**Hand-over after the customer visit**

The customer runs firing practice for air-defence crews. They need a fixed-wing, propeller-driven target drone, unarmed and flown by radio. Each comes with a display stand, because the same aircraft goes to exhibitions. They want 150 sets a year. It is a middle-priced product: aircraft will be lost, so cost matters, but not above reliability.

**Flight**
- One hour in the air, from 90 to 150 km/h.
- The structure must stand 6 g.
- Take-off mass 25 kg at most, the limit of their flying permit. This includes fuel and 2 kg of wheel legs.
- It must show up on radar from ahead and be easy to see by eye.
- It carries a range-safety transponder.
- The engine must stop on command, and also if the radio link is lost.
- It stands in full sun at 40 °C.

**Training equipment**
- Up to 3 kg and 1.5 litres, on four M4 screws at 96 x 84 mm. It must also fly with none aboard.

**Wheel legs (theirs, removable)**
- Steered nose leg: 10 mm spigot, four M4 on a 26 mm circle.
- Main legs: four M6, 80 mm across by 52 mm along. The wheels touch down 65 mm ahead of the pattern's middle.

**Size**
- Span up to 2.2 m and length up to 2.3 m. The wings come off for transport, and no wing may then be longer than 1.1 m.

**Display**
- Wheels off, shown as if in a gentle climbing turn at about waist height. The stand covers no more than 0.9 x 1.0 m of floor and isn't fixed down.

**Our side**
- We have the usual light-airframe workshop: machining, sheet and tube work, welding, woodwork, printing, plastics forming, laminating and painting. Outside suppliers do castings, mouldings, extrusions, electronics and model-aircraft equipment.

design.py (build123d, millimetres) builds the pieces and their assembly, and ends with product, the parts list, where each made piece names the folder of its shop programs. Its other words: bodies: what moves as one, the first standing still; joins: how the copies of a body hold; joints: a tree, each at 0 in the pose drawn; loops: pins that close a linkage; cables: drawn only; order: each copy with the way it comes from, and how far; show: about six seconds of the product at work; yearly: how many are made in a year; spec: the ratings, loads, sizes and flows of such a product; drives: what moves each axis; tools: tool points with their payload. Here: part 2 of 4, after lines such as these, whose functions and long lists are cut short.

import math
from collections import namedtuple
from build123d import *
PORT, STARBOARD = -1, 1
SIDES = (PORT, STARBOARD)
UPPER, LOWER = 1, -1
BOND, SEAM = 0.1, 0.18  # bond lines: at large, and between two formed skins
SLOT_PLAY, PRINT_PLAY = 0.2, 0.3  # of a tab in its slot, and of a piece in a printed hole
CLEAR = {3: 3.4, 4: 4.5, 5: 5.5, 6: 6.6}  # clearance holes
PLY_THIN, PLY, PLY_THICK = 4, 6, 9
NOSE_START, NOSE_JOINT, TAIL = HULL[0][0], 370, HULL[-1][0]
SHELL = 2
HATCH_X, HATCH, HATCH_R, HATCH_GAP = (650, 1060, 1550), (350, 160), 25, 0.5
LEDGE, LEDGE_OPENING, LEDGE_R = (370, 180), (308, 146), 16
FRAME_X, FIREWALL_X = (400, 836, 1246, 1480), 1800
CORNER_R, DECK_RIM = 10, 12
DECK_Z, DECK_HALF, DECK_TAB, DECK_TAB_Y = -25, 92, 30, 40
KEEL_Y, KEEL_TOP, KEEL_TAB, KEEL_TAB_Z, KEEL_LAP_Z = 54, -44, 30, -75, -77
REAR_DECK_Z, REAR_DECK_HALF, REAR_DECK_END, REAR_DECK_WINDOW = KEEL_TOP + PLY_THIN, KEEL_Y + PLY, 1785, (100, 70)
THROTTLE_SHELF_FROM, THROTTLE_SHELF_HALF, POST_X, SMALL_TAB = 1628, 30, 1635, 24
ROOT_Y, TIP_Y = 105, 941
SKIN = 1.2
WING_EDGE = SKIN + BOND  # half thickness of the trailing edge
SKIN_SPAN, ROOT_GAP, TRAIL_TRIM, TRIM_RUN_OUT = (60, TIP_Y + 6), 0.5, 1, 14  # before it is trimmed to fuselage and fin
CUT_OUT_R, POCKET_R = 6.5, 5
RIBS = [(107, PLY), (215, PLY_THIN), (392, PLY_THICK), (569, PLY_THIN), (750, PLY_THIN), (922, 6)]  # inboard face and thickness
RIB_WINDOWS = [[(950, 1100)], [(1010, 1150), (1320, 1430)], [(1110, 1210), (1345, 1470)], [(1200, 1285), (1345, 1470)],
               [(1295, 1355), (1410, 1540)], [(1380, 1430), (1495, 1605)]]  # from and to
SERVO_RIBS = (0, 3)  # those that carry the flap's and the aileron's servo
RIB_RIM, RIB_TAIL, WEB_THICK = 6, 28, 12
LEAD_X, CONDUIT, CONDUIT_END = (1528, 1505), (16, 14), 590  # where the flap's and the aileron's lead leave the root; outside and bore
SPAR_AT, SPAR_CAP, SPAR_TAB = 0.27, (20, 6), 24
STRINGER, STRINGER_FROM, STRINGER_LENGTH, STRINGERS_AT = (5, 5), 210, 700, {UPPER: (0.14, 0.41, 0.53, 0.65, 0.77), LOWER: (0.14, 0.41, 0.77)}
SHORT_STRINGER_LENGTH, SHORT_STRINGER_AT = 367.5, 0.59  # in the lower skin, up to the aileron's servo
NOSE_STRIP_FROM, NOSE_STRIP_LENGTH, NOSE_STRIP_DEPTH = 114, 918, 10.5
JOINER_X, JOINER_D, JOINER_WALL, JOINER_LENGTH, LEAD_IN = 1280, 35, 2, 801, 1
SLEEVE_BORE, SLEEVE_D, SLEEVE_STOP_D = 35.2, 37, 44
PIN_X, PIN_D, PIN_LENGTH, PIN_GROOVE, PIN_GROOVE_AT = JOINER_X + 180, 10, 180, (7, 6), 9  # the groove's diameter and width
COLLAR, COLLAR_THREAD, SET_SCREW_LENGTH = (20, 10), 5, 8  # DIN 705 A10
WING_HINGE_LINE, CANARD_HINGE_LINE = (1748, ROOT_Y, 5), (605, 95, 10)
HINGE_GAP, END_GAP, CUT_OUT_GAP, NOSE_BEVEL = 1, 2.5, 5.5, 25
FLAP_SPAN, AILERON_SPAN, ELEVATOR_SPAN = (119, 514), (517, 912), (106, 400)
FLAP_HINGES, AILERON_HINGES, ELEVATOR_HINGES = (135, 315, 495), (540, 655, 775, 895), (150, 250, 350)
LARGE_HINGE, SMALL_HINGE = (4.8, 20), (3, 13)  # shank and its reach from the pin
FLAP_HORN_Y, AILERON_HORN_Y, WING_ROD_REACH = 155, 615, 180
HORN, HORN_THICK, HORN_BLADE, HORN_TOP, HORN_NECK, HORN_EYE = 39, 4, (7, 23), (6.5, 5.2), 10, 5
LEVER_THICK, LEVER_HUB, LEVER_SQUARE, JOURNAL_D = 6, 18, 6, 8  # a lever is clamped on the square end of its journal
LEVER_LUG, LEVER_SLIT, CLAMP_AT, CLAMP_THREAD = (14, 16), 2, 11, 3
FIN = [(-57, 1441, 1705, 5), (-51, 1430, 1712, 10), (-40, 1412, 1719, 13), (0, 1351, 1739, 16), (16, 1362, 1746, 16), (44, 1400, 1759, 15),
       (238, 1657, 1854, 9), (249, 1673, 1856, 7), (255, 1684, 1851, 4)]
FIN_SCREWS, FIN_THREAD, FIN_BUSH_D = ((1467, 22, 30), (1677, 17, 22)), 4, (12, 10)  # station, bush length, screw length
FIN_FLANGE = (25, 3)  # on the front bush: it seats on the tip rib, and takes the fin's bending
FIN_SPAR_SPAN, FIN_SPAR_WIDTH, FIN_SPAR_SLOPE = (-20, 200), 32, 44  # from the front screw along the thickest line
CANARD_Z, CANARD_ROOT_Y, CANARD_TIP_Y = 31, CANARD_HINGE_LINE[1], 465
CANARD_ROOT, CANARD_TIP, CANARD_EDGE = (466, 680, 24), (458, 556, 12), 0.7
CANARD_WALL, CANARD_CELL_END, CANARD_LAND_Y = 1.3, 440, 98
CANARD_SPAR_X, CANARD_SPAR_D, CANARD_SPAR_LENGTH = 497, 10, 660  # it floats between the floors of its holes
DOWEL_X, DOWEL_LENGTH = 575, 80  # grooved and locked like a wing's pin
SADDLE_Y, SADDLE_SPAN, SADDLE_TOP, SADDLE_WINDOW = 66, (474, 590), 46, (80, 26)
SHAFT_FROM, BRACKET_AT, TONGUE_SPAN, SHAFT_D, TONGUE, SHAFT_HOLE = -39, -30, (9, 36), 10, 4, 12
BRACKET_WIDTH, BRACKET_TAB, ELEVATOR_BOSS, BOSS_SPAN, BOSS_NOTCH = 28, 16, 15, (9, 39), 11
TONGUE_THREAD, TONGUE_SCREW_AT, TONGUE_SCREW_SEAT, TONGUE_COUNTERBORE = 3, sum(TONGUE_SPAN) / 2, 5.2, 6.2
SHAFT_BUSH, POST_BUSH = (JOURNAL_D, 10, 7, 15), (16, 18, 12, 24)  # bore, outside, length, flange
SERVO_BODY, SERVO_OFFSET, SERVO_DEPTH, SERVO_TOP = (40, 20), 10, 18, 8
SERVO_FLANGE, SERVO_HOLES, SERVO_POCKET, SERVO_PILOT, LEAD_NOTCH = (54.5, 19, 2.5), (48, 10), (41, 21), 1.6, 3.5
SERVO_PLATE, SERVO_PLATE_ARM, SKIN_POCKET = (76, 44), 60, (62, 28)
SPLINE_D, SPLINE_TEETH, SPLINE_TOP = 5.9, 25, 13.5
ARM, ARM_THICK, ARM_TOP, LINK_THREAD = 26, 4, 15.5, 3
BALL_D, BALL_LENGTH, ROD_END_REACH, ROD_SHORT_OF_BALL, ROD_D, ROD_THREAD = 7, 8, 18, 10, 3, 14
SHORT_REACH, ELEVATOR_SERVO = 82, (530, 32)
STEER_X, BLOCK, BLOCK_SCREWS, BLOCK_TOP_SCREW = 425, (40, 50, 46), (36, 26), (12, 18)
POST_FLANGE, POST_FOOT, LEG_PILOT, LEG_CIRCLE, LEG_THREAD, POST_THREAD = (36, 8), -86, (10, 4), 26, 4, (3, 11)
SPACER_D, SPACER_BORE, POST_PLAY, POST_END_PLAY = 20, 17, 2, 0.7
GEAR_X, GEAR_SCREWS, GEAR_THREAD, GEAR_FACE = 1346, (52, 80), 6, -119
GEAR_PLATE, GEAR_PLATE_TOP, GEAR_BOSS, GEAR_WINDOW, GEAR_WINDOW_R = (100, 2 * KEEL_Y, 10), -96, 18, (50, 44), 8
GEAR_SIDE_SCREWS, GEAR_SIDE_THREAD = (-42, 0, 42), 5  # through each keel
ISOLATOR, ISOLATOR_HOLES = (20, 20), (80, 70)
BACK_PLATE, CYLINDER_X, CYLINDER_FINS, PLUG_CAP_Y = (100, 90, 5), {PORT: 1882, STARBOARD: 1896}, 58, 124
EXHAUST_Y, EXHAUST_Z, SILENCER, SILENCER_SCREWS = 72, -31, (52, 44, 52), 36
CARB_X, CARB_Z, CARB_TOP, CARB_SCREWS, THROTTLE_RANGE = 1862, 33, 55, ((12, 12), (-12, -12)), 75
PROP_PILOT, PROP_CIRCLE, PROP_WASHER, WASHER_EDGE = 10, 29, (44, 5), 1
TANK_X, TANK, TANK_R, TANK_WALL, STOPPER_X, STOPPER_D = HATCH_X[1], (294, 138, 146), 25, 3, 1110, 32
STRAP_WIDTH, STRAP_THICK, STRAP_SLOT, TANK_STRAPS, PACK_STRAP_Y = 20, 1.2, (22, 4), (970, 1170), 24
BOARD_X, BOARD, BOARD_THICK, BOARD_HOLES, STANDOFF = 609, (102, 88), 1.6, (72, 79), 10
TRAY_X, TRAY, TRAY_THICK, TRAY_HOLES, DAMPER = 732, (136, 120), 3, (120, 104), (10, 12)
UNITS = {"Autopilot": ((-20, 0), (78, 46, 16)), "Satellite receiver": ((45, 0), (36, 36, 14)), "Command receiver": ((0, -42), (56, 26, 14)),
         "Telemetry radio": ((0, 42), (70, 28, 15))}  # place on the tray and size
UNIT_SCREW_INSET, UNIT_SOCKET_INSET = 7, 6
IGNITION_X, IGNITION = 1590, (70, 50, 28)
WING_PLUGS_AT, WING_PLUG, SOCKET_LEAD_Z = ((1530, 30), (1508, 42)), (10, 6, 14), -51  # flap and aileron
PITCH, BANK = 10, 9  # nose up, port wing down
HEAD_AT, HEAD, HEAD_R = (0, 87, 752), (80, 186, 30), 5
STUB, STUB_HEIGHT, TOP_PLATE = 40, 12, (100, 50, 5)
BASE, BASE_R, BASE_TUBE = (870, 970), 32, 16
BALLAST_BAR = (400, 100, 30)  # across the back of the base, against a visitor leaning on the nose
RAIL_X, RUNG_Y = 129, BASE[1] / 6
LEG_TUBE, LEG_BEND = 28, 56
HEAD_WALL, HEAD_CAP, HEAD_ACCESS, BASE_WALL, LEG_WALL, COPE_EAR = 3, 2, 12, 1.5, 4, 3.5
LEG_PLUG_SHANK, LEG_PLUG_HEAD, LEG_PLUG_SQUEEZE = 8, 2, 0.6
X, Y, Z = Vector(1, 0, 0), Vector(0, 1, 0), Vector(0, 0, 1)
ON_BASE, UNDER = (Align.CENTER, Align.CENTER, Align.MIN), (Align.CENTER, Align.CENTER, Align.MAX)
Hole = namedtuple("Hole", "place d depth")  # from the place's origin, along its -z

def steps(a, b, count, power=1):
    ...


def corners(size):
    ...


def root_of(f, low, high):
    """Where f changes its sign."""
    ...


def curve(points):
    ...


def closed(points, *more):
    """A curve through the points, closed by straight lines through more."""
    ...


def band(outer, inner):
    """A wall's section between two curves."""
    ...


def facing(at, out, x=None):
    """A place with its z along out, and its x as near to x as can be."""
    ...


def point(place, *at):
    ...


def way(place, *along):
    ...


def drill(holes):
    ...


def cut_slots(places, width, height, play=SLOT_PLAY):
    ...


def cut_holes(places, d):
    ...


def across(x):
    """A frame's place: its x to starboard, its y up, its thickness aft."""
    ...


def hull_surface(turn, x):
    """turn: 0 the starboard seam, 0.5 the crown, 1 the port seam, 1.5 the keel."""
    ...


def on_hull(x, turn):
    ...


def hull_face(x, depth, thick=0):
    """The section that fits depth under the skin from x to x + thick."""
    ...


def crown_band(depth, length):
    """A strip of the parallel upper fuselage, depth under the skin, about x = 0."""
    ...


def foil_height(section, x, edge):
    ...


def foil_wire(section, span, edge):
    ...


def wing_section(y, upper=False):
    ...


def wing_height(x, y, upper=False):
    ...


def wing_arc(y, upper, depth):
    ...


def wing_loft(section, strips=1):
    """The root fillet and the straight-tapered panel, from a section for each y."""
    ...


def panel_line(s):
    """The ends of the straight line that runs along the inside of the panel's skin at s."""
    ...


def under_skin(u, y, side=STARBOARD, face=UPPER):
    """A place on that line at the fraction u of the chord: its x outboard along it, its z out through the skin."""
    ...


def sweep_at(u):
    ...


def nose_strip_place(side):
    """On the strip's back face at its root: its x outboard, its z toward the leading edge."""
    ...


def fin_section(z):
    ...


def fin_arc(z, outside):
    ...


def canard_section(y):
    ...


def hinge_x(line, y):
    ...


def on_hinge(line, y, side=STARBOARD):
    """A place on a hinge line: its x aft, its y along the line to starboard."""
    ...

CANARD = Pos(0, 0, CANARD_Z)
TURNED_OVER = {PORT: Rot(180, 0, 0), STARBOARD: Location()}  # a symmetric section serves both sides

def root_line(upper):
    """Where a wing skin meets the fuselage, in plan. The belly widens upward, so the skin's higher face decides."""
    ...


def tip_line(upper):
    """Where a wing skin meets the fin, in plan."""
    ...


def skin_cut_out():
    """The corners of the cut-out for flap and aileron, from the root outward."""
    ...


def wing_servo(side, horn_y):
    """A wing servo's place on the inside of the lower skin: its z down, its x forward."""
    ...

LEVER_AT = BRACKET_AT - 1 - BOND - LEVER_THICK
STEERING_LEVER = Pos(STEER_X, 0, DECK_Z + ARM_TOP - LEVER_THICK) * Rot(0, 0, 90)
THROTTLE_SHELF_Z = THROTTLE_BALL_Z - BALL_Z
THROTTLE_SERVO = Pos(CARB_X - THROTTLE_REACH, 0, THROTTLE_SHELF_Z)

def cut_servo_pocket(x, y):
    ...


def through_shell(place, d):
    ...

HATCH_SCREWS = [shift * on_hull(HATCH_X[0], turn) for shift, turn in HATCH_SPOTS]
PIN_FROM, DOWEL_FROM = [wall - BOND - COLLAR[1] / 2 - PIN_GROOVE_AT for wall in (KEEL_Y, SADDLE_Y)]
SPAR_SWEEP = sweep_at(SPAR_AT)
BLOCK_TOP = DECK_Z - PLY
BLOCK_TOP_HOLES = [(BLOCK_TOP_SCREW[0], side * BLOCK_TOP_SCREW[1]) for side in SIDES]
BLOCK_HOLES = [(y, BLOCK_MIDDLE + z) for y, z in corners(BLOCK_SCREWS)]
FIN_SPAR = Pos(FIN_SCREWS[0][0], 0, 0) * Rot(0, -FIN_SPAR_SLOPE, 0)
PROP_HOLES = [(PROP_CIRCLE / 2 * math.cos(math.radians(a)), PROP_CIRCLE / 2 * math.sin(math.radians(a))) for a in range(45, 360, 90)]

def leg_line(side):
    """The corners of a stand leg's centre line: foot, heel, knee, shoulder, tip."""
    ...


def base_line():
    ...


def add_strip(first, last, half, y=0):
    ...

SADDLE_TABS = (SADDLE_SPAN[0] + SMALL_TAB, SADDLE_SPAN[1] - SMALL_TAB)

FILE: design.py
def make_rear_deck():
    with BuildPart() as deck:
        with BuildSketch():
            add_strip(FRAME_X[3] + PLY, REAR_DECK_END, REAR_DECK_HALF)
            cut_slots([(x, side * y) for x, y in WING_PLUGS_AT for side in SIDES], *WING_PLUG[:2])
            cut_slots([(IGNITION_X, side * (IGNITION[1] + STRAP_SLOT[1]) / 2) for side in SIDES], *STRAP_SLOT)
            cut_slots([(POST_X + PLY / 2, 0)], PLY, SMALL_TAB)
            with Locations(((POST_X + REAR_DECK_END) / 2, 0)):
                SlotOverall(*REAR_DECK_WINDOW, mode=Mode.SUBTRACT)
        extrude(amount=PLY_THIN)
    return deck.part


def make_throttle_shelf():
    with BuildPart() as shelf:
        with BuildSketch():
            add_strip(THROTTLE_SHELF_FROM, FIREWALL_X, THROTTLE_SHELF_HALF)
            add_strip(FIREWALL_X, FIREWALL_X + PLY_THICK, SMALL_TAB / 2)
            cut_servo_pocket(THROTTLE_SERVO.position.X, 0)
            cut_slots([(POST_X + PLY / 2, 0)], PLY, SMALL_TAB)
        extrude(amount=PLY)
    return shelf.part


def make_shelf_post():
    height = THROTTLE_SHELF_Z - PLY - REAR_DECK_Z
    with BuildPart() as post:
        with BuildSketch():
            with Locations((0, REAR_DECK_Z + height / 2)):
                Rectangle(2 * THROTTLE_SHELF_HALF, height)
                Rectangle(SMALL_TAB, height + 2 * PLY_THIN)
                RectangleRounded(2 * (THROTTLE_SHELF_HALF - DECK_RIM), height - 2 * DECK_RIM, CORNER_R, mode=Mode.SUBTRACT)
        extrude(amount=PLY)
    return post.part


def make_canard_saddle():
    first, last = SADDLE_SPAN
    with BuildPart() as saddle:
        with BuildSketch() as side:
            add_strip(first, last, (SADDLE_TOP - DECK_Z) / 2, (SADDLE_TOP + DECK_Z) / 2)
            fillet(side.vertices().group_by(Axis.Y)[-1], CORNER_R)
            with Locations(*((x, DECK_Z) for x in SADDLE_TABS)):
                Rectangle(SMALL_TAB, 2 * PLY)
            with Locations(((first + last) / 2, 0)):
                SlotOverall(*SADDLE_WINDOW, mode=Mode.SUBTRACT)
            cut_holes([(CANARD_SPAR_X, CANARD_Z)], CANARD_SPAR_D + SLOT_PLAY)
            cut_holes([(DOWEL_X, CANARD_Z)], PIN_D + SLOT_PLAY)
        extrude(amount=PLY)
    return saddle.part


def make_shaft_bracket():
    drop = CANARD_Z - DECK_Z
    with BuildPart() as bracket:
        with BuildSketch():
            Circle(BRACKET_WIDTH / 2)
            Rectangle(BRACKET_WIDTH, drop, align=(Align.CENTER, Align.MAX))
            Rectangle(BRACKET_TAB, drop + PLY, align=(Align.CENTER, Align.MAX))
            Circle((SHAFT_BUSH[1] + BOND) / 2, mode=Mode.SUBTRACT)
        extrude(amount=PLY)
    return bracket.part


def hatch_holes():
    return [through_shell(place, CLEAR[4]) for place in HATCH_SCREWS]


def make_hatch():
    with BuildPart() as hatch:
        add(crown_band(0, LEDGE[0]))
        with BuildSketch():
            RectangleRounded(HATCH[0] - 2 * HATCH_GAP, HATCH[1] - 2 * HATCH_GAP, HATCH_R - HATCH_GAP)
        extrude(amount=ROOT_Y, mode=Mode.INTERSECT)
        drill(hatch_holes())
    return hatch.part


LEDGE_DEPTH = SHELL + SEAM
LEDGE_FOOT = on_hull(HATCH_X[0], root_of(lambda t: hull_surface(t, HATCH_X[0]).Y - LEDGE[1] / 2, 0, 0.5)).position.Z - 2 * SHELL


def make_hatch_ledge():
    with BuildPart() as ledge:
        add(crown_band(LEDGE_DEPTH, LEDGE[0]))
        split(bisect_by=Plane.XY.offset(LEDGE_FOOT))
        with BuildSketch():
            RectangleRounded(*LEDGE_OPENING, LEDGE_R)
        extrude(amount=ROOT_Y, mode=Mode.SUBTRACT)
        drill(hatch_holes())
    return ledge.part


GEAR_SIDE_DEPTH = 14


def gear_side_holes():
    return [Hole(facing((x, side * KEEL_Y, GEAR_PLATE[2] / 2), Y * side), GEAR_SIDE_THREAD, GEAR_SIDE_DEPTH) for side in SIDES for x in GEAR_SIDE_SCREWS]


def make_gear_mount():
    """Its z runs down from the plate's top to the four bosses that stand out of the belly."""
    with BuildPart() as mount:
        with BuildSketch():
            Rectangle(*GEAR_PLATE[:2])
            RectangleRounded(*GEAR_WINDOW, GEAR_WINDOW_R, mode=Mode.SUBTRACT)
        extrude(amount=GEAR_PLATE[2])
        with Locations(*corners(GEAR_SCREWS)):
            Cylinder(GEAR_BOSS / 2, GEAR_PLATE_TOP - GEAR_FACE, align=ON_BASE)
            Cylinder(GEAR_THREAD / 2, GEAR_PLATE_TOP - GEAR_FACE, align=ON_BASE, mode=Mode.SUBTRACT)
        drill(gear_side_holes())
    return mount.part


BLOCK_AXIS, BLOCK_TAP_DEPTH, BORE_LEAD = STEER_X - FRAME_X[0] - PLY, 14, 0.4


def block_holes():
    return [*(Hole(facing((-BLOCK_AXIS, y, z - BLOCK_TOP), -X), 4, BLOCK_TAP_DEPTH) for y, z in BLOCK_HOLES), *(Hole(Pos(*at), 4, BLOCK_TAP_DEPTH) for at in BLOCK_TOP_HOLES)]


def make_steering_block():
    with BuildPart() as block:
        with Locations((BLOCK[0] / 2 - BLOCK_AXIS, 0)):
            Box(*BLOCK, align=UNDER)
        Cylinder(POST_BUSH[1] / 2, BLOCK[2], align=UNDER, mode=Mode.SUBTRACT)
        chamfer(block.edges().filter_by(GeomType.CIRCLE), BORE_LEAD)
        drill(block_holes())
    return block.part


RUNNING_PLAY = 0.04
POST_NECK = STEERING_LEVER.position.Z - POST_FOOT
POST_LENGTH = POST_NECK + LEVER_THICK - 0.5


def turned(profile):
    """A round piece from its (radius, z) corners."""
    with BuildSketch(Plane.XZ) as half:
        Polygon(*profile, align=None)
    revolve(half.sketch, axis=Axis.Z)


def steering_post_profile():
    flange, journal, neck = POST_FLANGE[0] / 2, (POST_BUSH[0] - RUNNING_PLAY) / 2, (JOURNAL_D - RUNNING_PLAY) / 2
    return [(flange, 0), (flange, POST_FLANGE[1]), (journal, POST_FLANGE[1]), (journal, POST_NECK - 0.5), (journal - 0.5, POST_NECK), (neck, POST_NECK),
            (neck, POST_LENGTH - 0.5), (neck - 0.5, POST_LENGTH)]


def square_face(play=0):
    """A lever's square, which stands on its corner so that the clamp bears on all four flats."""
    return Face(Wire.make_polygon([Vector(x, y).rotate(Axis.Z, 45) for x, y in (corners([LEVER_SQUARE + play] * 2)[k] for k in (0, 2, 3, 1))]))


def cut_square_end(low, high):
    with BuildSketch(Plane.XY.offset(low)) as flats:
        Circle(JOURNAL_D)
        add(square_face(), mode=Mode.SUBTRACT)
    extrude(flats.sketch, amount=high - low, mode=Mode.SUBTRACT)


def leg_holes():
    return [Hole(Rot(0, 0, turn) * facing((LEG_CIRCLE / 2, 0, 0), -Z), LEG_THREAD, POST_FLANGE[1]) for turn in range(45, 360, 90)]


def post_top_hole():
    return Hole(Pos(0, 0, POST_LENGTH), *POST_THREAD)


def make_steering_post():
    """Its flange carries the wheel's load into the lower bush; a screw in its top holds it up when the wheel hangs."""
    with BuildPart() as post:
        turned([(0, 0), *steering_post_profile(), (0, POST_LENGTH)])
        cut_square_end(POST_NECK, POST_LENGTH)
        drill([Hole(Rot(180, 0, 0), *LEG_PILOT), *leg_holes(), post_top_hole()])
    return post.part


def make_tube(d, bore, length, align=ON_BASE):
    with BuildPart() as tube:
        Cylinder(d / 2, length, align=align)
        Cylinder(bore / 2, length, align=align, mode=Mode.SUBTRACT)
    return tube.part


SPACER_LENGTH = STEERING_LEVER.position.Z - BLOCK_TOP - 1 - POST_END_PLAY


def make_steering_spacer():
    return make_tube(SPACER_D, SPACER_BORE, SPACER_LENGTH)


CLAMP_SEAT = facing((-LEVER_LUG[0] / 2, CLAMP_AT, LEVER_THICK / 2), -X)


def clamp_holes():
    """The thread runs through both halves of the lug, and the half under the screw's head is opened out."""
    return [Hole(CLAMP_SEAT, CLAMP_THREAD, LEVER_LUG[0]), Hole(CLAMP_SEAT, CLEAR[CLAMP_THREAD], (LEVER_LUG[0] - LEVER_SLIT) / 2)]


def make_lever_blank():
    with BuildPart() as blank:
        with BuildSketch():
            Circle(LEVER_HUB / 2)
            Polygon((0, -LEVER_HUB / 2 + 2), (HORN, -HORN_EYE), (HORN, HORN_EYE), (0, LEVER_HUB / 2 - 2), align=None)
            with Locations((HORN, 0)):
                Circle(HORN_EYE)
            Rectangle(*LEVER_LUG, align=(Align.CENTER, Align.MIN))
            Circle(LEVER_SQUARE / 2, mode=Mode.SUBTRACT)
            cut_holes([(ARM, 0), (HORN, 0)], LINK_THREAD)
        extrude(amount=LEVER_THICK)
    return blank.part


def make_lever():
    with BuildPart() as lever:
        add(make_lever_blank())
        with BuildSketch():
            add(square_face(RUNNING_PLAY))
            Rectangle(LEVER_SLIT, LEVER_LUG[1], align=(Align.CENTER, Align.MIN))
        extrude(amount=LEVER_THICK, mode=Mode.SUBTRACT)
        drill(clamp_holes())
    return lever.part


def make_tank():
    """5 litres."""
    with BuildPart() as tank:
        Box(*TANK)
        fillet(tank.edges(), TANK_R)
        with BuildPart(mode=Mode.SUBTRACT) as room:
            Box(*(size - 2 * TANK_WALL for size in TANK))
            fillet(room.edges(), TANK_R - TANK_WALL)
        drill([tank_hole()])
    return tank.part


def tank_hole():
    return Hole(Pos(STOPPER_X - TANK_X, 0, TANK[2] / 2 + 1), STOPPER_D, 4 * TANK_WALL)


def unit_screws(name):
    (x, y), size = UNITS[name]
    return [(x + end * (size[0] / 2 - UNIT_SCREW_INSET), y) for end in (-1, 1)]


def make_tray():
    with BuildPart() as tray:
        with BuildSketch():
            RectangleRounded(*TRAY, CORNER_R)
            cut_holes([*corners(TRAY_HOLES), *(at for name in UNITS for at in unit_screws(name))], CLEAR[3])
        extrude(amount=TRAY_THICK)
    return tray.part


BOARD_R, BOARD_HOLE = 3, 3.2


def make_power_board():
    with BuildPart() as board:
        with BuildSketch():
            RectangleRounded(*BOARD, BOARD_R)
            cut_holes(corners(BOARD_HOLES), BOARD_HOLE)
        extrude(amount=BOARD_THICK)
    return board.part


def propeller_washer_holes():
    return [Hole(Pos(*at, PROP_WASHER[1]), d, PROP_WASHER[1]) for at, d in (((0, 0), PROP_PILOT + 0.1), *((at, CLEAR[5]) for at in PROP_HOLES))]


def make_propeller_washer():
    with BuildPart() as washer:
        Cylinder(PROP_WASHER[0] / 2, PROP_WASHER[1], align=ON_BASE)
        chamfer(washer.edges().sort_by(Axis.Z)[-1], WASHER_EDGE)
        drill(propeller_washer_holes())
    return washer.part


# ---------------------------------------------------------------- wing

def skin_plan(upper):
    """The trimmed outline of a starboard skin, with room ahead of the leading edge."""
    root, tip, (a, b, c, d) = root_line(upper), tip_line(upper), skin_cut_out()
    ahead = [Vector(tip[-1]) - X * 2 * TRIM_RUN_OUT, Vector(root[0]) + (Vector(root[0]) - Vector(root[1])).normalized() * TRIM_RUN_OUT]
    with BuildSketch() as plan:
        with BuildLine():
            add(curve(root))
            Polyline(root[-1], a)
            FilletPolyline(a, b, c, d, radius=CUT_OUT_R)
            Polyline(d, tip[0])
            add(curve(tip))
            Polyline(tip[-1], *ahead, root[0])
        make_face()
    return plan.sketch


def skin_pockets():
    """The middles of the servos' openings in a starboard lower skin, in plan."""
    middles = [point(wing_servo(STARBOARD, y), SERVO_OFFSET, 0, 0) for y in (FLAP_HORN_Y, AILERON_HORN_Y)]
    return [Pos(p.X, p.Y) * Rot(0, 0, WING_HINGE_LINE[2]) for p in middles]


def make_wing_skin(upper, mirrored):
    """Every skin lies with its rim on z = 0 and its outside up."""
    with BuildPart() as skin:
        add(wing_loft(lambda y: band(wing_arc(y, upper, 0), wing_arc(y, upper, SKIN))))
        extrude(Pos(0, 0, SEAM / 2) * skin_plan(upper), amount=2 * ROOT_Y, dir=Z, mode=Mode.INTERSECT)
        if not upper:
            with BuildSketch():
                with Locations(*skin_pockets()):
                    RectangleRounded(*SKIN_POCKET, POCKET_R)
            extrude(amount=ROOT_Y, mode=Mode.SUBTRACT)
        if mirrored:
            mirror(about=Plane.XZ, mode=Mode.REPLACE)
    return skin.part


def make_starboard_upper_skin():
    return make_wing_skin(True, False)


def make_port_upper_skin():
    return make_wing_skin(True, True)


def make_port_lower_skin():
    return make_wing_skin(False, False)


def make_starboard_lower_skin():
    return make_wing_skin(False, True)


def wing_inside(x, y, upper):
    return wing_height(x, y, upper) - SKIN - BOND


def spar_x(y):
    return under_skin(SPAR_AT, y).position.X


def spar_half(y):
    """Half the height of the spar's web, between its caps."""
    return under_skin(SPAR_AT, y).position.Z - SPAR_CAP[1] - 1.5 * BOND


def slanted(width, thick, sweep):
    """The width of the square-cut slot that a swept member needs in a sheet."""
    return width / math.cos(sweep) + thick * math.tan(sweep) + SLOT_PLAY


def cut_strip_notch(u, size, face, y, thick):
    """For a cap or a stringer, in a rib whose middle is at y."""
    place = under_skin(u, y)
    run, out = way(place, 1, 0, 0), way(place, 0, 0, 1)
    floor = place.position - out * (size[1] + BOND + thick / 2 * abs(out.Y))
    floor -= run * ((floor.Y - y) / run.Y)
    with Locations(Pos(floor.X, face * floor.Z) * Rot(0, 0, math.degrees(math.atan2(-out.X, face * out.Z)))):
        Rectangle(slanted(size[0], thick, sweep_at(u)) + SLOT_PLAY, 2 * size[1], align=(Align.CENTER, Align.MIN), mode=Mode.SUBTRACT)


def cut_inner_rib(k):
    """Its nose gives way to the nose strip, it laps over the spar's web from above, and caps and stringers lie in its notches."""
    (inboard, thick), strip = RIBS[k], nose_strip_place(STARBOARD).position
    y = inboard + thick / 2
    with Locations((strip.X + (inboard + thick - strip.Y) * math.tan(sweep_at(0)) + BOND, 0)):
        Rectangle(ROOT_Y, ROOT_Y, align=(Align.MAX, Align.CENTER), mode=Mode.SUBTRACT)
    with Locations((spar_x(y), 0)):
        Rectangle(slanted(PLY, thick, SPAR_SWEEP), ROOT_Y, align=(Align.CENTER, Align.MAX), mode=Mode.SUBTRACT)
    for face, fractions in STRINGERS_AT.items():
        cut_strip_notch(SPAR_AT, SPAR_CAP, face, y, thick)
        for u in fractions:
            cut_strip_notch(u, STRINGER, face, y, thick)
    if k <= SERVO_RIBS[1]:
        cut_strip_notch(SHORT_STRINGER_AT, STRINGER, LOWER, y, thick)


def make_rib(k):
    """Root and tip rib end just short of the trailing edge, and take the ends of the spar's web; those between them end at the rear web."""
    y, thick = RIBS[k][0] + RIBS[k][1], RIBS[k][1]
    inner = 0 < k < len(RIBS) - 1
    trail = wing_section(y)[1]
    end = hinge_x(WING_HINGE_LINE, y) - HINGE_GAP - WEB_THICK - BOND if inner else trail - RIB_TAIL
    top, bottom = ([(p.X, sign * p.Z) for p in wing_arc(y, sign > 0, SKIN + BOND)] for sign in (1, -1))
    rim = thick + RIB_RIM * (k < len(RIBS) - 1)
    with BuildPart() as rib:
        with BuildSketch():
            add(Face(Wire([curve(top), Edge.make_line(top[-1], (trail + 1, 0)), Edge.make_line((trail + 1, 0), bottom[-1]), curve([top[0], *bottom[1:]][::-1])])))
            with Locations((end, 0)):
                Rectangle(ROOT_Y, ROOT_Y, align=(Align.MIN, Align.CENTER), mode=Mode.SUBTRACT)
            for first, last in RIB_WINDOWS[k]:
                with Locations(((first + last) / 2, 0)):
                    SlotOverall(last - first, 2 * round(min(wing_inside(x, y, False) for x in (first + RIB_RIM, last - RIB_RIM)) - rim), mode=Mode.SUBTRACT)
            if inner:
                cut_inner_rib(k)
            else:
                tab = 2 * spar_half(RIBS[k][0]) if k else SPAR_TAB
                cut_slots([(spar_x(y - thick / 2), 0)], slanted(PLY, thick, SPAR_SWEEP), tab + SLOT_PLAY, 0)
            if RIBS[k][0] < JOINER_LENGTH / 2:
                cut_holes([(JOINER_X, 0)], SLEEVE_D + SLOT_PLAY)
            if RIBS[k][0] < PIN_FROM + PIN_LENGTH:
                cut_holes([(PIN_X, 0)], PIN_D + BOND)
            if y < CONDUIT_END:
                cut_holes([(LEAD_X[1], 0)], CONDUIT[0] + SLOT_PLAY)
            if k == 0:
                cut_holes([(LEAD_X[0], 0)], CONDUIT[1])
            if k == len(RIBS) - 1:
                cut_holes([(x, 0) for x, _, _ in FIN_SCREWS], FIN_THREAD)
        extrude(amount=thick)
    return rib.part


def make_root_rib():
    return make_rib(0)


def make_pin_rib():
    return make_rib(1)


def make_joiner_rib():
    return make_rib(2)


def make_servo_rib():
    return make_rib(3)


def make_outer_rib():
    return make_rib(4)


def make_tip_rib():
    return make_rib(5)


def web_outline(stations):
    """A web between the skins, from (its own x, wing station, wing y) rows."""
    return Face(band(*([Vector(at, sign * wing_inside(x, y, sign > 0)) for at, x, y in stations] for sign in (1, -1))))


def web_spans(first, last):
    return steps(first, last, 24, 1.8)


def along_spar(y):
    return y / math.cos(SPAR_SWEEP)


def make_spar():
    """The web, its x outboard along the spar. It is notched from above, so that in lift it bears up against each rib."""
    corner = PLY / 2 * math.sin(SPAR_SWEEP) + BOND
    tab, shoulder, tip = RIBS[0][0] + corner, sum(RIBS[0]) + corner, sum(RIBS[-1]) - corner
    with BuildPart() as spar:
        with BuildSketch():
            Polygon(*((along_spar(y), face * spar_half(y)) for y, face in ((shoulder, LOWER), (tip, LOWER), (tip, UPPER), (shoulder, UPPER))), align=None)
            add_strip(along_spar(tab), along_spar(shoulder), SPAR_TAB / 2)
            for y, thick in RIBS[1:-1]:
                with Locations((along_spar(y + thick / 2), 0)):
                    Rectangle(slanted(thick, PLY, SPAR_SWEEP), ROOT_Y, align=(Align.CENTER, Align.MIN), mode=Mode.SUBTRACT)
        extrude(amount=PLY)
    return spar.part


CAP_FROM = sum(RIBS[0]) + 2 * BOND
CAP_LENGTH = round((RIBS[-1][0] - BOND - CAP_FROM) / way(under_skin(SPAR_AT, CAP_FROM), 1, 0, 0).Y, 1)


def make_spar_cap():
    """Unbroken from the root rib to the tip rib, and mitred to both."""
    edges = [(-y * math.tan(SPAR_SWEEP), y) for y in (-SPAR_CAP[0] / 2, SPAR_CAP[0] / 2)]
    with BuildPart() as cap:
        with BuildSketch():
            Polygon(*((x + CAP_LENGTH, y) for x, y in edges), *edges[::-1], align=None)
        extrude(amount=SPAR_CAP[1] / 2, both=True)
    return cap.part


def make_strip(length):
    with BuildPart() as strip:
        Box(length, *STRINGER, align=(Align.MIN, Align.CENTER, Align.MAX))
    return strip.part


def make_stringer():
    return make_strip(STRINGER_LENGTH)


def make_short_stringer():
    return make_strip(SHORT_STRINGER_LENGTH)


def nose_strip_arc(along, count=16):
    """Points over the strip's nose from one edge of its back to the other, at a distance along it."""
    inverse = nose_strip_place(STARBOARD).inverse()

    def on_skin(s):
        a, b = (point(inverse, *p) for p in panel_line(s))
        return a + (b - a) * ((along - a.X) / (b.X - a.X))

    back = root_of(lambda s: on_skin(s).Z, 0, 0.4)
    return [on_skin(s) for s in steps(-back, back, count)]


def make_nose_strip():
    """Both skins are bonded to it along the leading edge."""
    with BuildPart() as strip:
        loft([Face(closed(nose_strip_arc(along))) for along in (0, NOSE_STRIP_LENGTH)], ruled=True)
    return strip.part


def along_hinge(y):
    return (y - ROOT_Y) / math.cos(math.radians(WING_HINGE_LINE[2]))


def make_rear_web():
    """Its x runs outboard along the hinge line."""
    with BuildPart() as web:
        with BuildSketch():
            add(web_outline([(along_hinge(y), hinge_x(WING_HINGE_LINE, y) - HINGE_GAP, y) for y in web_spans(sum(RIBS[0]) + 1.3, RIBS[-1][0])]))
            cut_holes([(along_hinge(y), 0) for y in FLAP_HINGES + AILERON_HINGES], LARGE_HINGE[0] + BOND)
        extrude(amount=WEB_THICK)
    return web.part


def rib_reach(x):
    """The servo plate's y at its x, where it comes up to the rib inboard of a starboard servo."""
    bays = [(wing_servo(STARBOARD, y), sum(RIBS[k])) for y, k in zip((FLAP_HORN_Y, AILERON_HORN_Y), SERVO_RIBS)]
    return max((rib + BOND / 2 - point(servo, x, 0, z).Y) / way(servo, 0, 1, 0).Y for servo, rib in bays for z in (0, -PLY))


def make_servo_plate():
    """Bonded to the lower skin, with an arm to the next rib, which takes the servo's reaction."""
    first, last = (SERVO_OFFSET + end * SERVO_PLATE_ARM / 2 for end in (-1, 1))
    with BuildPart() as plate:
        with BuildSketch():
            with Locations((SERVO_OFFSET, 0)):
                RectangleRounded(*SERVO_PLATE, PLY / 2)
            Polygon((first, 0), (first, rib_reach(first)), (last, rib_reach(last)), (last, 0), align=None)
            cut_servo_pocket(0, 0)
        extrude(amount=PLY)
    return plate.part


CENTRE_SLEEVE_LENGTH, WING_SLEEVE_LENGTH = 2 * RIBS[0][0] - 1, sum(RIBS[2]) - RIBS[0][0]
CONDUIT_LENGTH = CONDUIT_END - RIBS[0][0]


def make_sleeve_stop():
    with BuildPart() as stop:
        Cylinder(SLEEVE_STOP_D / 2, PLY_THIN, align=ON_BASE)
    return stop.part


def make_conduit():
    """The aileron's lead is drawn through it with its plug on."""
    return make_tube(*CONDUIT, CONDUIT_LENGTH)


def make_joiner():
    with BuildPart() as joiner:
        Cylinder(JOINER_D / 2, JOINER_LENGTH)
        chamfer(joiner.edges().filter_by(GeomType.CIRCLE), LEAD_IN)
        Cylinder(JOINER_D / 2 - JOINER_WALL, JOINER_LENGTH, mode=Mode.SUBTRACT)
    return joiner.part


def make_grooved_pin(length):
    """Its z runs outboard from its point."""
    r, floor, (near, far) = PIN_D / 2, PIN_GROOVE[0] / 2, (PIN_GROOVE_AT + end * PIN_GROOVE[1] / 2 for end in (-1, 1))
    with BuildPart() as pin:
        turned([(0, 0), (r - LEAD_IN, 0), (r, LEAD_IN), (r, near), (floor, near), (floor, far), (r, far), (r, length), (0, length)])
    return pin.part


def make_incidence_pin():
    return make_grooved_pin(PIN_LENGTH)


def add_surface(section_at, edge, line, span, hinges, hinge):
    """A control surface with a bevelled nose, and the holes for its hinges."""
    def section(y):
        x, trail = hinge_x(line, y), section_at(y)[1]
        shoulder = x + foil_height(section_at(y), x, edge) * math.tan(math.radians(NOSE_BEVEL))
        high = foil_height(section_at(y), shoulder, edge)
        return Face(Wire.make_polygon([(x, y, 0), (shoulder, y, high), (trail, y, edge), (trail, y, -edge), (shoulder, y, -high)]))
    loft([section(y) for y in span], ruled=True)
    drill(Hole(on_hinge(line, y) * facing((-1, 0, 0), -X), hinge[0] + PRINT_PLAY, hinge[1] + 2) for y in hinges)
    with Locations(*(on_hinge(line, y) for y in hinges)):
        Box(1.2 * hinge[0], hinge[0] + 2 * SLOT_PLAY, HORN, mode=Mode.SUBTRACT)  # room for the knuckle


def make_wing_surface(span, hinges, horn_y):
    with BuildPart() as surface:
        add_surface(wing_section, WING_EDGE, WING_HINGE_LINE, span, hinges, LARGE_HINGE)
        with Locations(on_hinge(WING_HINGE_LINE, horn_y) * Pos(sum(HORN_BLADE) / 2, 0, 0)):
            Box(HORN_BLADE[1] - HORN_BLADE[0] + PRINT_PLAY, HORN_THICK + PRINT_PLAY, HORN, mode=Mode.SUBTRACT)
    return surface.part


def make_flap():
    return make_wing_surface(FLAP_SPAN, FLAP_HINGES, FLAP_HORN_Y)


def make_aileron():
    return make_wing_surface(AILERON_SPAN, AILERON_HINGES, AILERON_HORN_Y)


def make_horn():
    """The blade is bonded through the surface; the eye lies square under the hinge line."""
    front, back = HORN_BLADE
    with BuildPart() as horn:
        with BuildSketch():
            Polygon((front, HORN_TOP[0]), (front, -HORN_NECK), (-HORN_EYE + 0.5, 2 - HORN), (HORN_EYE - 1, -HORN - 3), (back, -HORN_NECK), (back, HORN_TOP[1]), align=None)
            with Locations((0, -HORN)):
                Circle(HORN_EYE)
                Circle(LINK_THREAD / 2, mode=Mode.SUBTRACT)
        extrude(amount=HORN_THICK)
    return horn.part

def make_rod(reach):
    with BuildPart() as rod:
        Cylinder(ROD_D / 2, reach - 2 * ROD_SHORT_OF_BALL)
    return rod.part


def make_wing_pushrod():
    return make_rod(WING_ROD_REACH)


def make_short_pushrod():
    return make_rod(SHORT_REACH)


def fin_holes():
    return [Hole(Pos(x, 0, 12), d + 2 * BOND, 14) for (x, _, _), d in zip(FIN_SCREWS, FIN_BUSH_D)]


def make_fin_shell(mirrored):
    """Half a fin, with its rim on z = 0 and its height along y."""
    def heel(z, depth):
        return fin_arc(z, 0)[-1] + X * 1.2 * depth

    def wall(z):
        outer, inner = fin_arc(z, SKIN), fin_arc(z, 0)
        return Face(Wire([curve(outer), *Wire.make_polygon([outer[-1], heel(z, SKIN), inner[-1]], close=False).edges(), curve(inner[::-1]), Edge.make_line(inner[0], outer[0])]))

    with BuildPart() as shell:
        loft([wall(row[0]) for row in FIN], ruled=True)
        for (z, *_), outward in ((FIN[0], -Y), (FIN[-1], Y)):
            loft([Face(closed(fin_arc(z, SKIN), heel(z, SKIN))), Pos(outward * SKIN) * Face(closed(fin_arc(z, SKIN / 4), heel(z, SKIN / 4)))], ruled=True)
        drill(fin_holes())
        if mirrored:
            mirror(about=Plane.XZ, mode=Mode.REPLACE)
    return shell.part


def make_left_fin_shell():
    return make_fin_shell(False)


def make_right_fin_shell():
    return make_fin_shell(True)


def make_fin_spar():
    """Bonded between the fin's shells; it brings their bending to the front bush."""
    def half_thick(along):
        edges = [point(FIN_SPAR, along, 0, z) for z in steps(-FIN_SPAR_WIDTH / 2, FIN_SPAR_WIDTH / 2, 4)]
        return min(foil_height(fin_section(p.Z), p.X, 0) for p in edges)

    flank = [(x, half_thick(x)) for x in steps(*FIN_SPAR_SPAN, 11)]
    with BuildPart() as spar:
        with BuildSketch():
            Polygon(*((x, -y) for x, y in flank), *flank[::-1], align=None)
        extrude(amount=FIN_SPAR_WIDTH / 2, both=True)
        Cylinder((FIN_BUSH_D[0] + PRINT_PLAY) / 2, FIN_SPAR_WIDTH, rotation=(90, 0, 0), mode=Mode.SUBTRACT)
    return spar.part


def front_fin_bush_profile():
    flange, stem = FIN_FLANGE[0] / 2, FIN_BUSH_D[0] / 2
    return [(flange, 0), (flange, FIN_FLANGE[1]), (stem, FIN_FLANGE[1]), (stem, FIN_SCREWS[0][1] - 0.5), (stem - 0.5, FIN_SCREWS[0][1])]


def make_front_fin_bush():
    bore = CLEAR[FIN_THREAD] / 2
    with BuildPart() as bush:
        turned([(bore, 0), *front_fin_bush_profile(), (bore, FIN_SCREWS[0][1])])
    return bush.part


def make_rear_fin_bush():
    return make_tube(FIN_BUSH_D[1], CLEAR[FIN_THREAD], FIN_SCREWS[1][1])


# ---------------------------------------------------------------- foreplane

def make_canard(mirrored):
    """Hollow in two cells that open toward the fuselage."""
    root, line = CANARD_ROOT_Y - 8, CANARD_HINGE_LINE
    bay_end, web = ELEVATOR_SPAN[1] + END_GAP, CANARD_SPAR_D / 2 + 2.5
    rooms = [foil_wire((lead + 3, trail, thick - 2 * CANARD_WALL), y, 0.1) for y in (root - 1, CANARD_TIP_Y) for lead, trail, thick in [canard_section(y)]]
    with BuildPart() as cells:
        add(Solid.make_loft(rooms, ruled=True))
        with BuildSketch():
            Polygon((CANARD_ROOT[0] + 6, root), (CANARD_SPAR_X - web, root), (CANARD_SPAR_X - web, CANARD_CELL_END), (CANARD_ROOT[0] + 2, CANARD_CELL_END), align=None)
            Polygon((CANARD_SPAR_X + web, root), (DOWEL_X - web, root), (DOWEL_X - web, ELEVATOR_HINGES[0]),
                    (hinge_x(line, CANARD_CELL_END) - SMALL_HINGE[1] - 4, CANARD_CELL_END), (CANARD_SPAR_X + web, CANARD_CELL_END), align=None)
        extrude(amount=CANARD_Z, both=True, mode=Mode.INTERSECT)
    with BuildPart() as panel:
        loft([Face(foil_wire(canard_section(y), y, CANARD_EDGE)) for y in (CANARD_LAND_Y, CANARD_TIP_Y)], ruled=True)
        add(cells.part, mode=Mode.SUBTRACT)
        extrude(CANARD.inverse() * across(NOSE_JOINT) * hull_face(HATCH_X[0], -ROOT_GAP), amount=CANARD_ROOT[1], dir=X, mode=Mode.SUBTRACT)
        with BuildSketch():
            Polygon((hinge_x(line, root) - HINGE_GAP, root), (CANARD_ROOT[1] + 10, root), (CANARD_ROOT[1] + 10, bay_end), (hinge_x(line, bay_end) - HINGE_GAP, bay_end), align=None)
            with Locations(on_hinge(line, CANARD_ROOT_Y)):
                Rectangle(2 * BOSS_NOTCH, 2 * (BOSS_SPAN[1] + END_GAP))
        extrude(amount=CANARD_Z, both=True, mode=Mode.SUBTRACT)
        drill([Hole(facing((CANARD_SPAR_X, root, 0), -Y), CANARD_SPAR_D + PRINT_PLAY, CANARD_SPAR_LENGTH / 2 + 0.5 - root),
               Hole(facing((DOWEL_X, root, 0), -Y), PIN_D + PRINT_PLAY, DOWEL_FROM + DOWEL_LENGTH + 1 - root),
               *(Hole(on_hinge(line, y) * facing((0, 0, 0), X), SMALL_HINGE[0] + PRINT_PLAY, SMALL_HINGE[1] + 1) for y in ELEVATOR_HINGES)])
        if mirrored:
            mirror(about=Plane.XZ, mode=Mode.REPLACE)
    return panel.part


def make_starboard_canard():
    return make_canard(False)


def make_port_canard():
    return make_canard(True)


def make_elevator():
    """The shaft's tongue slides into the slot of the root boss, where a screw clamps it. Either face can be the lower one."""
    root = on_hinge(CANARD_HINGE_LINE, CANARD_ROOT_Y)
    with BuildPart() as elevator:
        add_surface(canard_section, CANARD_EDGE, CANARD_HINGE_LINE, ELEVATOR_SPAN, ELEVATOR_HINGES, SMALL_HINGE)
        with Locations(root * Pos(0, sum(BOSS_SPAN) / 2, 0)):
            Cylinder(ELEVATOR_BOSS / 2, BOSS_SPAN[1] - BOSS_SPAN[0], rotation=(90, 0, 0))
        split(bisect_by=Plane((0, ELEVATOR_SPAN[0], 0), z_dir=Y))
        with Locations(root * Pos(SHAFT_D / 2 + 0.5, TONGUE_SPAN[1] + 0.5, 0)):
            Box(2 * ELEVATOR_BOSS, TONGUE_SPAN[1], TONGUE + PRINT_PLAY, align=(Align.MAX, Align.MAX, Align.CENTER), mode=Mode.SUBTRACT)
        with Locations(root * Pos(-SHAFT_D / 2, 0, 0)):
            Box(ELEVATOR_BOSS, 2 * BOSS_SPAN[1] + 1, ELEVATOR_BOSS, align=(Align.MAX, Align.CENTER, Align.CENTER), mode=Mode.SUBTRACT)
        for turn in TURNED_OVER.values():
            seat = root * Pos(0, TONGUE_SCREW_AT, 0) * turn * Pos(0, 0, TONGUE_SCREW_SEAT)
            drill([Hole(seat, CLEAR[TONGUE_THREAD], TONGUE_SCREW_SEAT), Hole(seat * Pos(0, 0, ELEVATOR_BOSS), TONGUE_COUNTERBORE, ELEVATOR_BOSS)])
    return elevator.part


SHAFT_SHOULDER, SHAFT_SQUARE_END = BRACKET_AT + PLY + 2 * BOND, LEVER_AT + LEVER_THICK


def elevator_shaft_profile():
    journal = (JOURNAL_D - RUNNING_PLAY) / 2
    return [(SHAFT_D / 2, TONGUE_SPAN[1]), (SHAFT_D / 2, SHAFT_SHOULDER), (journal, SHAFT_SHOULDER), (journal, SHAFT_FROM + 0.5), (journal - 0.5, SHAFT_FROM)]


def tongue_hole():
    return Hole(facing((TONGUE / 2, 0, TONGUE_SCREW_AT), X), TONGUE_THREAD, TONGUE)


def make_elevator_shaft():
    with BuildPart() as shaft:
        turned([(0, TONGUE_SPAN[1]), *elevator_shaft_profile(), (0, SHAFT_FROM)])
        with Locations(*((side * (TONGUE + SHAFT_D) / 2, 0, TONGUE_SPAN[0]) for side in SIDES)):
            Box(SHAFT_D, 2 * SHAFT_D, TONGUE_SPAN[1], align=ON_BASE, mode=Mode.SUBTRACT)
        cut_square_end(SHAFT_FROM, SHAFT_SQUARE_END)
        drill([tongue_hole()])
    return shaft.part


def make_canard_spar():
    with BuildPart() as spar:
        Cylinder(CANARD_SPAR_D / 2, CANARD_SPAR_LENGTH)
        chamfer(spar.edges().filter_by(GeomType.CIRCLE), LEAD_IN)
    return spar.part


def make_canard_dowel():
    return make_grooved_pin(DOWEL_LENGTH)


# ---------------------------------------------------------------- stand

def make_bent_tube(line, d, wall, radius):
    with BuildPart() as tube:
        with BuildLine() as path:
            FilletPolyline(*line, radius=radius)
        with BuildSketch(Plane(line[0], z_dir=line[1] - line[0])):
            Circle(d / 2)
            Circle(d / 2 - wall, mode=Mode.SUBTRACT)
        sweep(path=path.line)
    return tube.part


def make_base_half():
    return make_bent_tube(base_line(), BASE_TUBE, BASE_WALL, BASE_R)


def make_port_leg():
    return make_bent_tube(leg_line(PORT), LEG_TUBE, LEG_WALL, LEG_BEND)


def make_starboard_leg():
    return make_bent_tube(leg_line(STARBOARD), LEG_TUBE, LEG_WALL, LEG_BEND)


COPE_D = BASE_TUBE + BOND
RAIL_SPAN, OUTER_RUNG_SPAN, MIDDLE_RUNG_SPAN = BASE[1], BASE[0] / 2 - RAIL_X, 2 * RAIL_X


def make_coped_tube(span):
    """Lies along x between two tubes whose axes are span apart."""
    with BuildPart() as tube:
        with BuildSketch(Plane.YZ):
            Circle(BASE_TUBE / 2)
            Circle(BASE_TUBE / 2 - BASE_WALL, mode=Mode.SUBTRACT)
        extrude(amount=span / 2 - COPE_EAR, both=True)
        with Locations((-span / 2, 0), (span / 2, 0)):
            Cylinder(COPE_D / 2, 2 * BASE_TUBE, mode=Mode.SUBTRACT)
    return tube.part


def make_base_rail():
    return make_coped_tube(RAIL_SPAN)


def make_outer_rung():
    return make_coped_tube(OUTER_RUNG_SPAN)


def make_middle_rung():
    return make_coped_tube(MIDDLE_RUNG_SPAN)


def make_ballast_bar():
    """Lies on the rails and the base's rear tube."""
    with BuildPart() as bar:
        with BuildSketch():
            RectangleRounded(*BALLAST_BAR[:2], HEAD_R)
        extrude(amount=BALLAST_BAR[2])
    return bar.part


def make_top_plate():
    with BuildPart() as plate:
        with BuildSketch():
            RectangleRounded(*TOP_PLATE[:2], TOP_PLATE[2])
            Circle(HEAD_ACCESS / 2, mode=Mode.SUBTRACT)  # vents the stub
        extrude(amount=TOP_PLATE[2])
    return plate.part


def make_head_stub():
    """Its mitre gives the bank."""
    with BuildPart() as stub:
        with BuildSketch(Plane.XY.offset(-STUB_HEIGHT)):
            RectangleRounded(STUB, STUB, HEAD_R)
            RectangleRounded(STUB - 2 * HEAD_WALL, STUB - 2 * HEAD_WALL, HEAD_R - HEAD_WALL, mode=Mode.SUBTRACT)
        extrude(amount=2 * STUB_HEIGHT)
        split(bisect_by=Plane.XY.rotated((BANK, 0, 0)), keep=Keep.BOTTOM)
    return stub.part


def head_holes():
    return [Hole(facing((*at, sign * (HEAD[2] / 2 + 1)), Z * sign), d, 8) for sign, d in ((1, CLEAR[6]), (-1, HEAD_ACCESS)) for at in corners(GEAR_SCREWS)]


def make_head_beam():
    with BuildPart() as beam:
        with BuildSketch(Plane.XZ):
            RectangleRounded(HEAD[0], HEAD[2], HEAD_R)
            RectangleRounded(HEAD[0] - 2 * HEAD_WALL, HEAD[2] - 2 * HEAD_WALL, HEAD_R - HEAD_WALL, mode=Mode.SUBTRACT)
        extrude(amount=HEAD[1] / 2, both=True)
        drill(head_holes())
    return beam.part


def make_head_cap():
    with BuildPart() as cap:
        with BuildSketch():
            RectangleRounded(HEAD[0] - HEAD_WALL, HEAD[2] - HEAD_WALL, HEAD_R)
        extrude(amount=HEAD_CAP)
    return cap.part


# ---------------------------------------------------------------- bought parts, to their catalogue sizes

CAP_HEADS, BUTTON_HEADS = {3: (5.5, 3), 4: (7, 4), 5: (8.5, 5), 6: (10, 6)}, {3: (5.7, 1.65), 4: (7.6, 2.2), 5: (9.5, 2.75), 6: (10.5, 3.3)}
LARGE_WASHER = (9, 3.2, 0.8)  # ISO 7093, M3
WASHERS = {4: (9, 4.3, 0.8), 5: (10, 5.3, 1), 6: (12, 6.4, 1.6)}  # ISO 7089: outside, bore, thickness
HEX_KEYS = {3: 2.5, 4: 3, 5: 4, 6: 5}


def make_screw(d, length, head, key, dome=False):
    r, high = head[0] / 2, head[1]
    top = [(r, 0.15 * high), (0.8 * r, 0.65 * high), (0.55 * r, high)] if dome else [(r, 0.9 * high), (0.9 * r, high)]
    with BuildPart() as screw:
        turned([(0, -length), (0.38 * d, -length), (d / 2, 0.12 * d - length), (d / 2, 0), (r, 0), *top, (0, high)])
        with BuildSketch(Plane.XY.offset(high)):
            RegularPolygon(key / 2, 6, major_radius=False)
        extrude(amount=-0.55 * high, mode=Mode.SUBTRACT)
    return screw.part


def make_cap_screw(d, length):
    return make_screw(d, length, CAP_HEADS[d], HEX_KEYS[d])


def make_button_screw(d, length):
    return make_screw(d, length, BUTTON_HEADS[d], 0.65 * d, dome=True)


def make_servo_screw():
    with BuildPart() as screw:
        turned([(0, -9.5), (0.2, -9.5), (1.1, -7.7), (1.1, 0), (2.1, 0), (2.1, 1), (1.4, 1.8), (0, 1.8)])
    return screw.part


def make_pan_screw(d, length):
    return make_screw(d, length, (2 * d, 0.775 * d), 0.6 * d, dome=True)


def make_set_screw():
    r = COLLAR_THREAD / 2
    with BuildPart() as screw:
        turned([(0, -SET_SCREW_LENGTH), (r - 0.6, -SET_SCREW_LENGTH), (r, 0.6 - SET_SCREW_LENGTH), (r, 0), (0, 0)])
        with BuildSketch():
            RegularPolygon(r / 2, 6, major_radius=False)
        extrude(amount=-r, mode=Mode.SUBTRACT)
    return screw.part


def collar_hole():
    return Hole(facing((-COLLAR[0] / 2, 0, 0), -X), COLLAR_THREAD, (COLLAR[0] - PIN_GROOVE[0]) / 2)


def make_collar():
    with BuildPart() as collar:
        add(make_tube(COLLAR[0], PIN_D + RUNNING_PLAY, COLLAR[1], Align.CENTER))
        drill([collar_hole()])
    return collar.part


def make_hexagon(flats, height, bore):
    with BuildPart() as nut:
        with BuildSketch():
            RegularPolygon(flats / 2, 6, major_radius=False)
            Circle(bore / 2, mode=Mode.SUBTRACT)
        extrude(amount=height)
    return nut.part


PANEL_NUTS = {8: (13, 4), 10: (16, 5)}  # ISO 4035: across flats and height


def make_panel_nut(thread):
    return make_hexagon(*PANEL_NUTS[thread], thread)


NUT_PLATE_D, NUT_PLATE_HEIGHT = 14, 5


def make_nut_plate():
    with BuildPart() as nut:
        turned([(2, 0), (NUT_PLATE_D / 2, 0), (NUT_PLATE_D / 2, -1), (3.5, -1), (3.5, -NUT_PLATE_HEIGHT), (2, -NUT_PLATE_HEIGHT)])
    return nut.part


def make_flanged_bush(size):
    """Its flange lies on z = 0, and the sleeve points down."""
    bore, outside, length, flange = size
    with BuildPart() as bush:
        turned([(bore / 2, 1), (flange / 2, 1), (flange / 2, 0), (outside / 2, 0), (outside / 2, 1 - length), (bore / 2, 1 - length)])
    return bush.part


def make_leg_plug():
    shank, head = (LEG_TUBE + LEG_PLUG_SQUEEZE) / 2 - LEG_WALL, LEG_TUBE / 2 - 0.5
    with BuildPart() as plug:
        turned([(0, -LEG_PLUG_SHANK), (shank - 1, -LEG_PLUG_SHANK), (shank, 1 - LEG_PLUG_SHANK), (shank, 0), (head, 0), (head - 1, LEG_PLUG_HEAD), (0, LEG_PLUG_HEAD)])
    return plug.part


def make_grommet(size, wall):
    lip, neck, bore = size[0] / 2 + 1, size[0] / 2, size[1] / 2
    with BuildPart() as grommet:
        turned([(bore, -1.5), (lip, -1.5), (lip, 0), (neck, 0), (neck, wall), (lip, wall), (lip, wall + 1.5), (bore, wall + 1.5)])
    return grommet.part


BOBBIN_THREAD = {ISOLATOR: (6, 6), DAMPER: (3, 5)}  # thread and depth of stock type C mounts


def make_bobbin(size):
    """A rubber mount with a tapped plate at each end."""
    (d, height), (thread, depth) = size, BOBBIN_THREAD[size]
    with BuildPart() as bobbin:
        Cylinder(d / 2, height, align=ON_BASE)
        drill([Hole(Pos(0, 0, height), thread, depth), Hole(Rot(180, 0, 0), thread, depth)])
    return bobbin.part


def make_hinge_half(size, forked):
    """A pinned hinge point with its barbs left off, its pin along y. The fork's shank points forward, the tongue's aft."""
    d, reach = size
    eye, pin, tongue, sign = 0.34 * d, 0.12 * d, 0.12 * d, -1 if forked else 1
    with BuildPart() as half:
        with BuildSketch(Plane.XZ):
            Circle(eye)
            with Locations((sign * d / 2, 0)):
                Rectangle(d, 1.4 * eye)
        extrude(amount=eye if forked else tongue, both=True)
        if forked:
            Box(3 * eye, 2 * tongue + 0.1, d, mode=Mode.SUBTRACT)
        Cylinder(pin if forked else pin + 0.03, 2 * eye, rotation=(90, 0, 0), mode=Mode.ADD if forked else Mode.SUBTRACT)
        with BuildSketch(Plane.YZ.offset(sign * 0.7 * d)):
            Circle(d / 2)
        extrude(amount=sign * (reach - 0.7 * d))
    return half.part


SERVO_BOSS_TOP, SERVO_BEARING = 9.5, 3


def make_servo_case():
    """The flange's underside is z = 0, and the output is the z axis."""
    with BuildPart() as case:
        with BuildSketch(Plane.XY.offset(-SERVO_DEPTH)):
            with Locations((SERVO_OFFSET, 0)):
                RectangleRounded(*SERVO_BODY, 2)
        extrude(amount=SERVO_DEPTH + SERVO_TOP)
        chamfer(case.edges().group_by(Axis.Z)[-1], 1)
        with BuildSketch():
            with Locations((SERVO_OFFSET, 0)):
                RectangleRounded(*SERVO_FLANGE[:2], 1.5)
                cut_holes(corners(SERVO_HOLES), 2.6)
        extrude(amount=SERVO_FLANGE[2])
        Cylinder(7, SERVO_BOSS_TOP, align=ON_BASE)
        drill([Hole(Pos(0, 0, SERVO_BOSS_TOP), SPLINE_D + 0.1, SERVO_BOSS_TOP - SERVO_BEARING)])
    return case.part


def spline_face(play=0):
    with BuildSketch() as teeth:
        Polygon(*(tuple(Vector(SPLINE_D / 2 + play - 0.25 * (k % 2), 0).rotate(Axis.Z, 180 * k / SPLINE_TEETH))[:2] for k in range(2 * SPLINE_TEETH)), align=None)
    return teeth.sketch


ARM_FOOT, OUTPUT_THREAD = SERVO_BOSS_TOP + 0.5, 7


def make_servo_output():
    with BuildPart() as output:
        with Locations((0, 0, SERVO_BEARING + BOND)):
            Cylinder(SPLINE_D / 2 + 0.02, ARM_FOOT - SERVO_BEARING - 2 * BOND, align=ON_BASE)
        extrude(Pos(0, 0, ARM_FOOT - BOND) * spline_face(), amount=SPLINE_TOP - ARM_FOOT + BOND, dir=Z)
        drill([Hole(Pos(0, 0, SPLINE_TOP), 3, OUTPUT_THREAD)])
    return output.part


def arm_face():
    with BuildSketch() as blade:
        Circle(5.5)
        Polygon((0, -5), (ARM, -3.5), (ARM, 3.5), (0, 5), align=None)
        with Locations((ARM, 0)):
            Circle(3.6)
            Circle(LINK_THREAD / 2, mode=Mode.SUBTRACT)
    return blade.sketch


def make_servo_arm():
    with BuildPart() as arm:
        extrude(Pos(0, 0, ARM_TOP - ARM_THICK) * arm_face(), amount=ARM_THICK, dir=Z)
        with Locations((0, 0, ARM_FOOT)):
            Cylinder(5.5, ARM_TOP - ARM_FOOT, align=ON_BASE)
        extrude(Pos(0, 0, ARM_FOOT) * spline_face(0.01), amount=SPLINE_TOP - ARM_FOOT, dir=Z, mode=Mode.SUBTRACT)
        drill([Hole(Pos(0, 0, ARM_TOP), 3.2, ARM_THICK)])
    return arm.part


def make_link_ball():
    with BuildPart() as ball:
        Sphere(BALL_D / 2)
        Cylinder(2.2, BALL_LENGTH)
        Cylinder(1.55, BALL_LENGTH, mode=Mode.SUBTRACT)
    return ball.part


ROD_END_FLOOR = 7


def make_rod_end():
    """The eye's axis is z, and the shank points along x."""
    with BuildPart() as end:
        Cylinder(5.5, 3.4)
        with BuildSketch(Plane.YZ):
            Circle(1.6)
        extrude(amount=ROD_END_FLOOR)
        with BuildSketch(Plane.YZ.offset(ROD_END_FLOOR - 1)):
            Circle(2.8)
        extrude(amount=ROD_END_REACH - ROD_END_FLOOR + 1)
        Sphere(BALL_D / 2 + 0.04, mode=Mode.SUBTRACT)
        drill([Hole(facing((ROD_END_REACH, 0, 0), X), ROD_D, ROD_END_REACH - ROD_END_FLOOR)])
    return end.part


CRANK_JOURNAL, CRANK_FROM, CASE_NOSE, DRIVER_FROM, DRIVER_THREAD = 15, 1930, 1972, 1974, 13
CARB_THREAD, CARB_COUNTERBORE, EXHAUST_THREAD = 12, (7.5, 4), 11


def exhaust_holes(side):
    return [Hole(facing((CYLINDER_X[side] + end * SILENCER_SCREWS / 2, side * EXHAUST_Y, EXHAUST_Z), -Z), 5, EXHAUST_THREAD) for end in (-1, 1)]


def carb_holes():
    return [Hole(Pos(CARB_X + x, y, CARB_Z), 4, CARB_THREAD) for x, y in CARB_SCREWS]
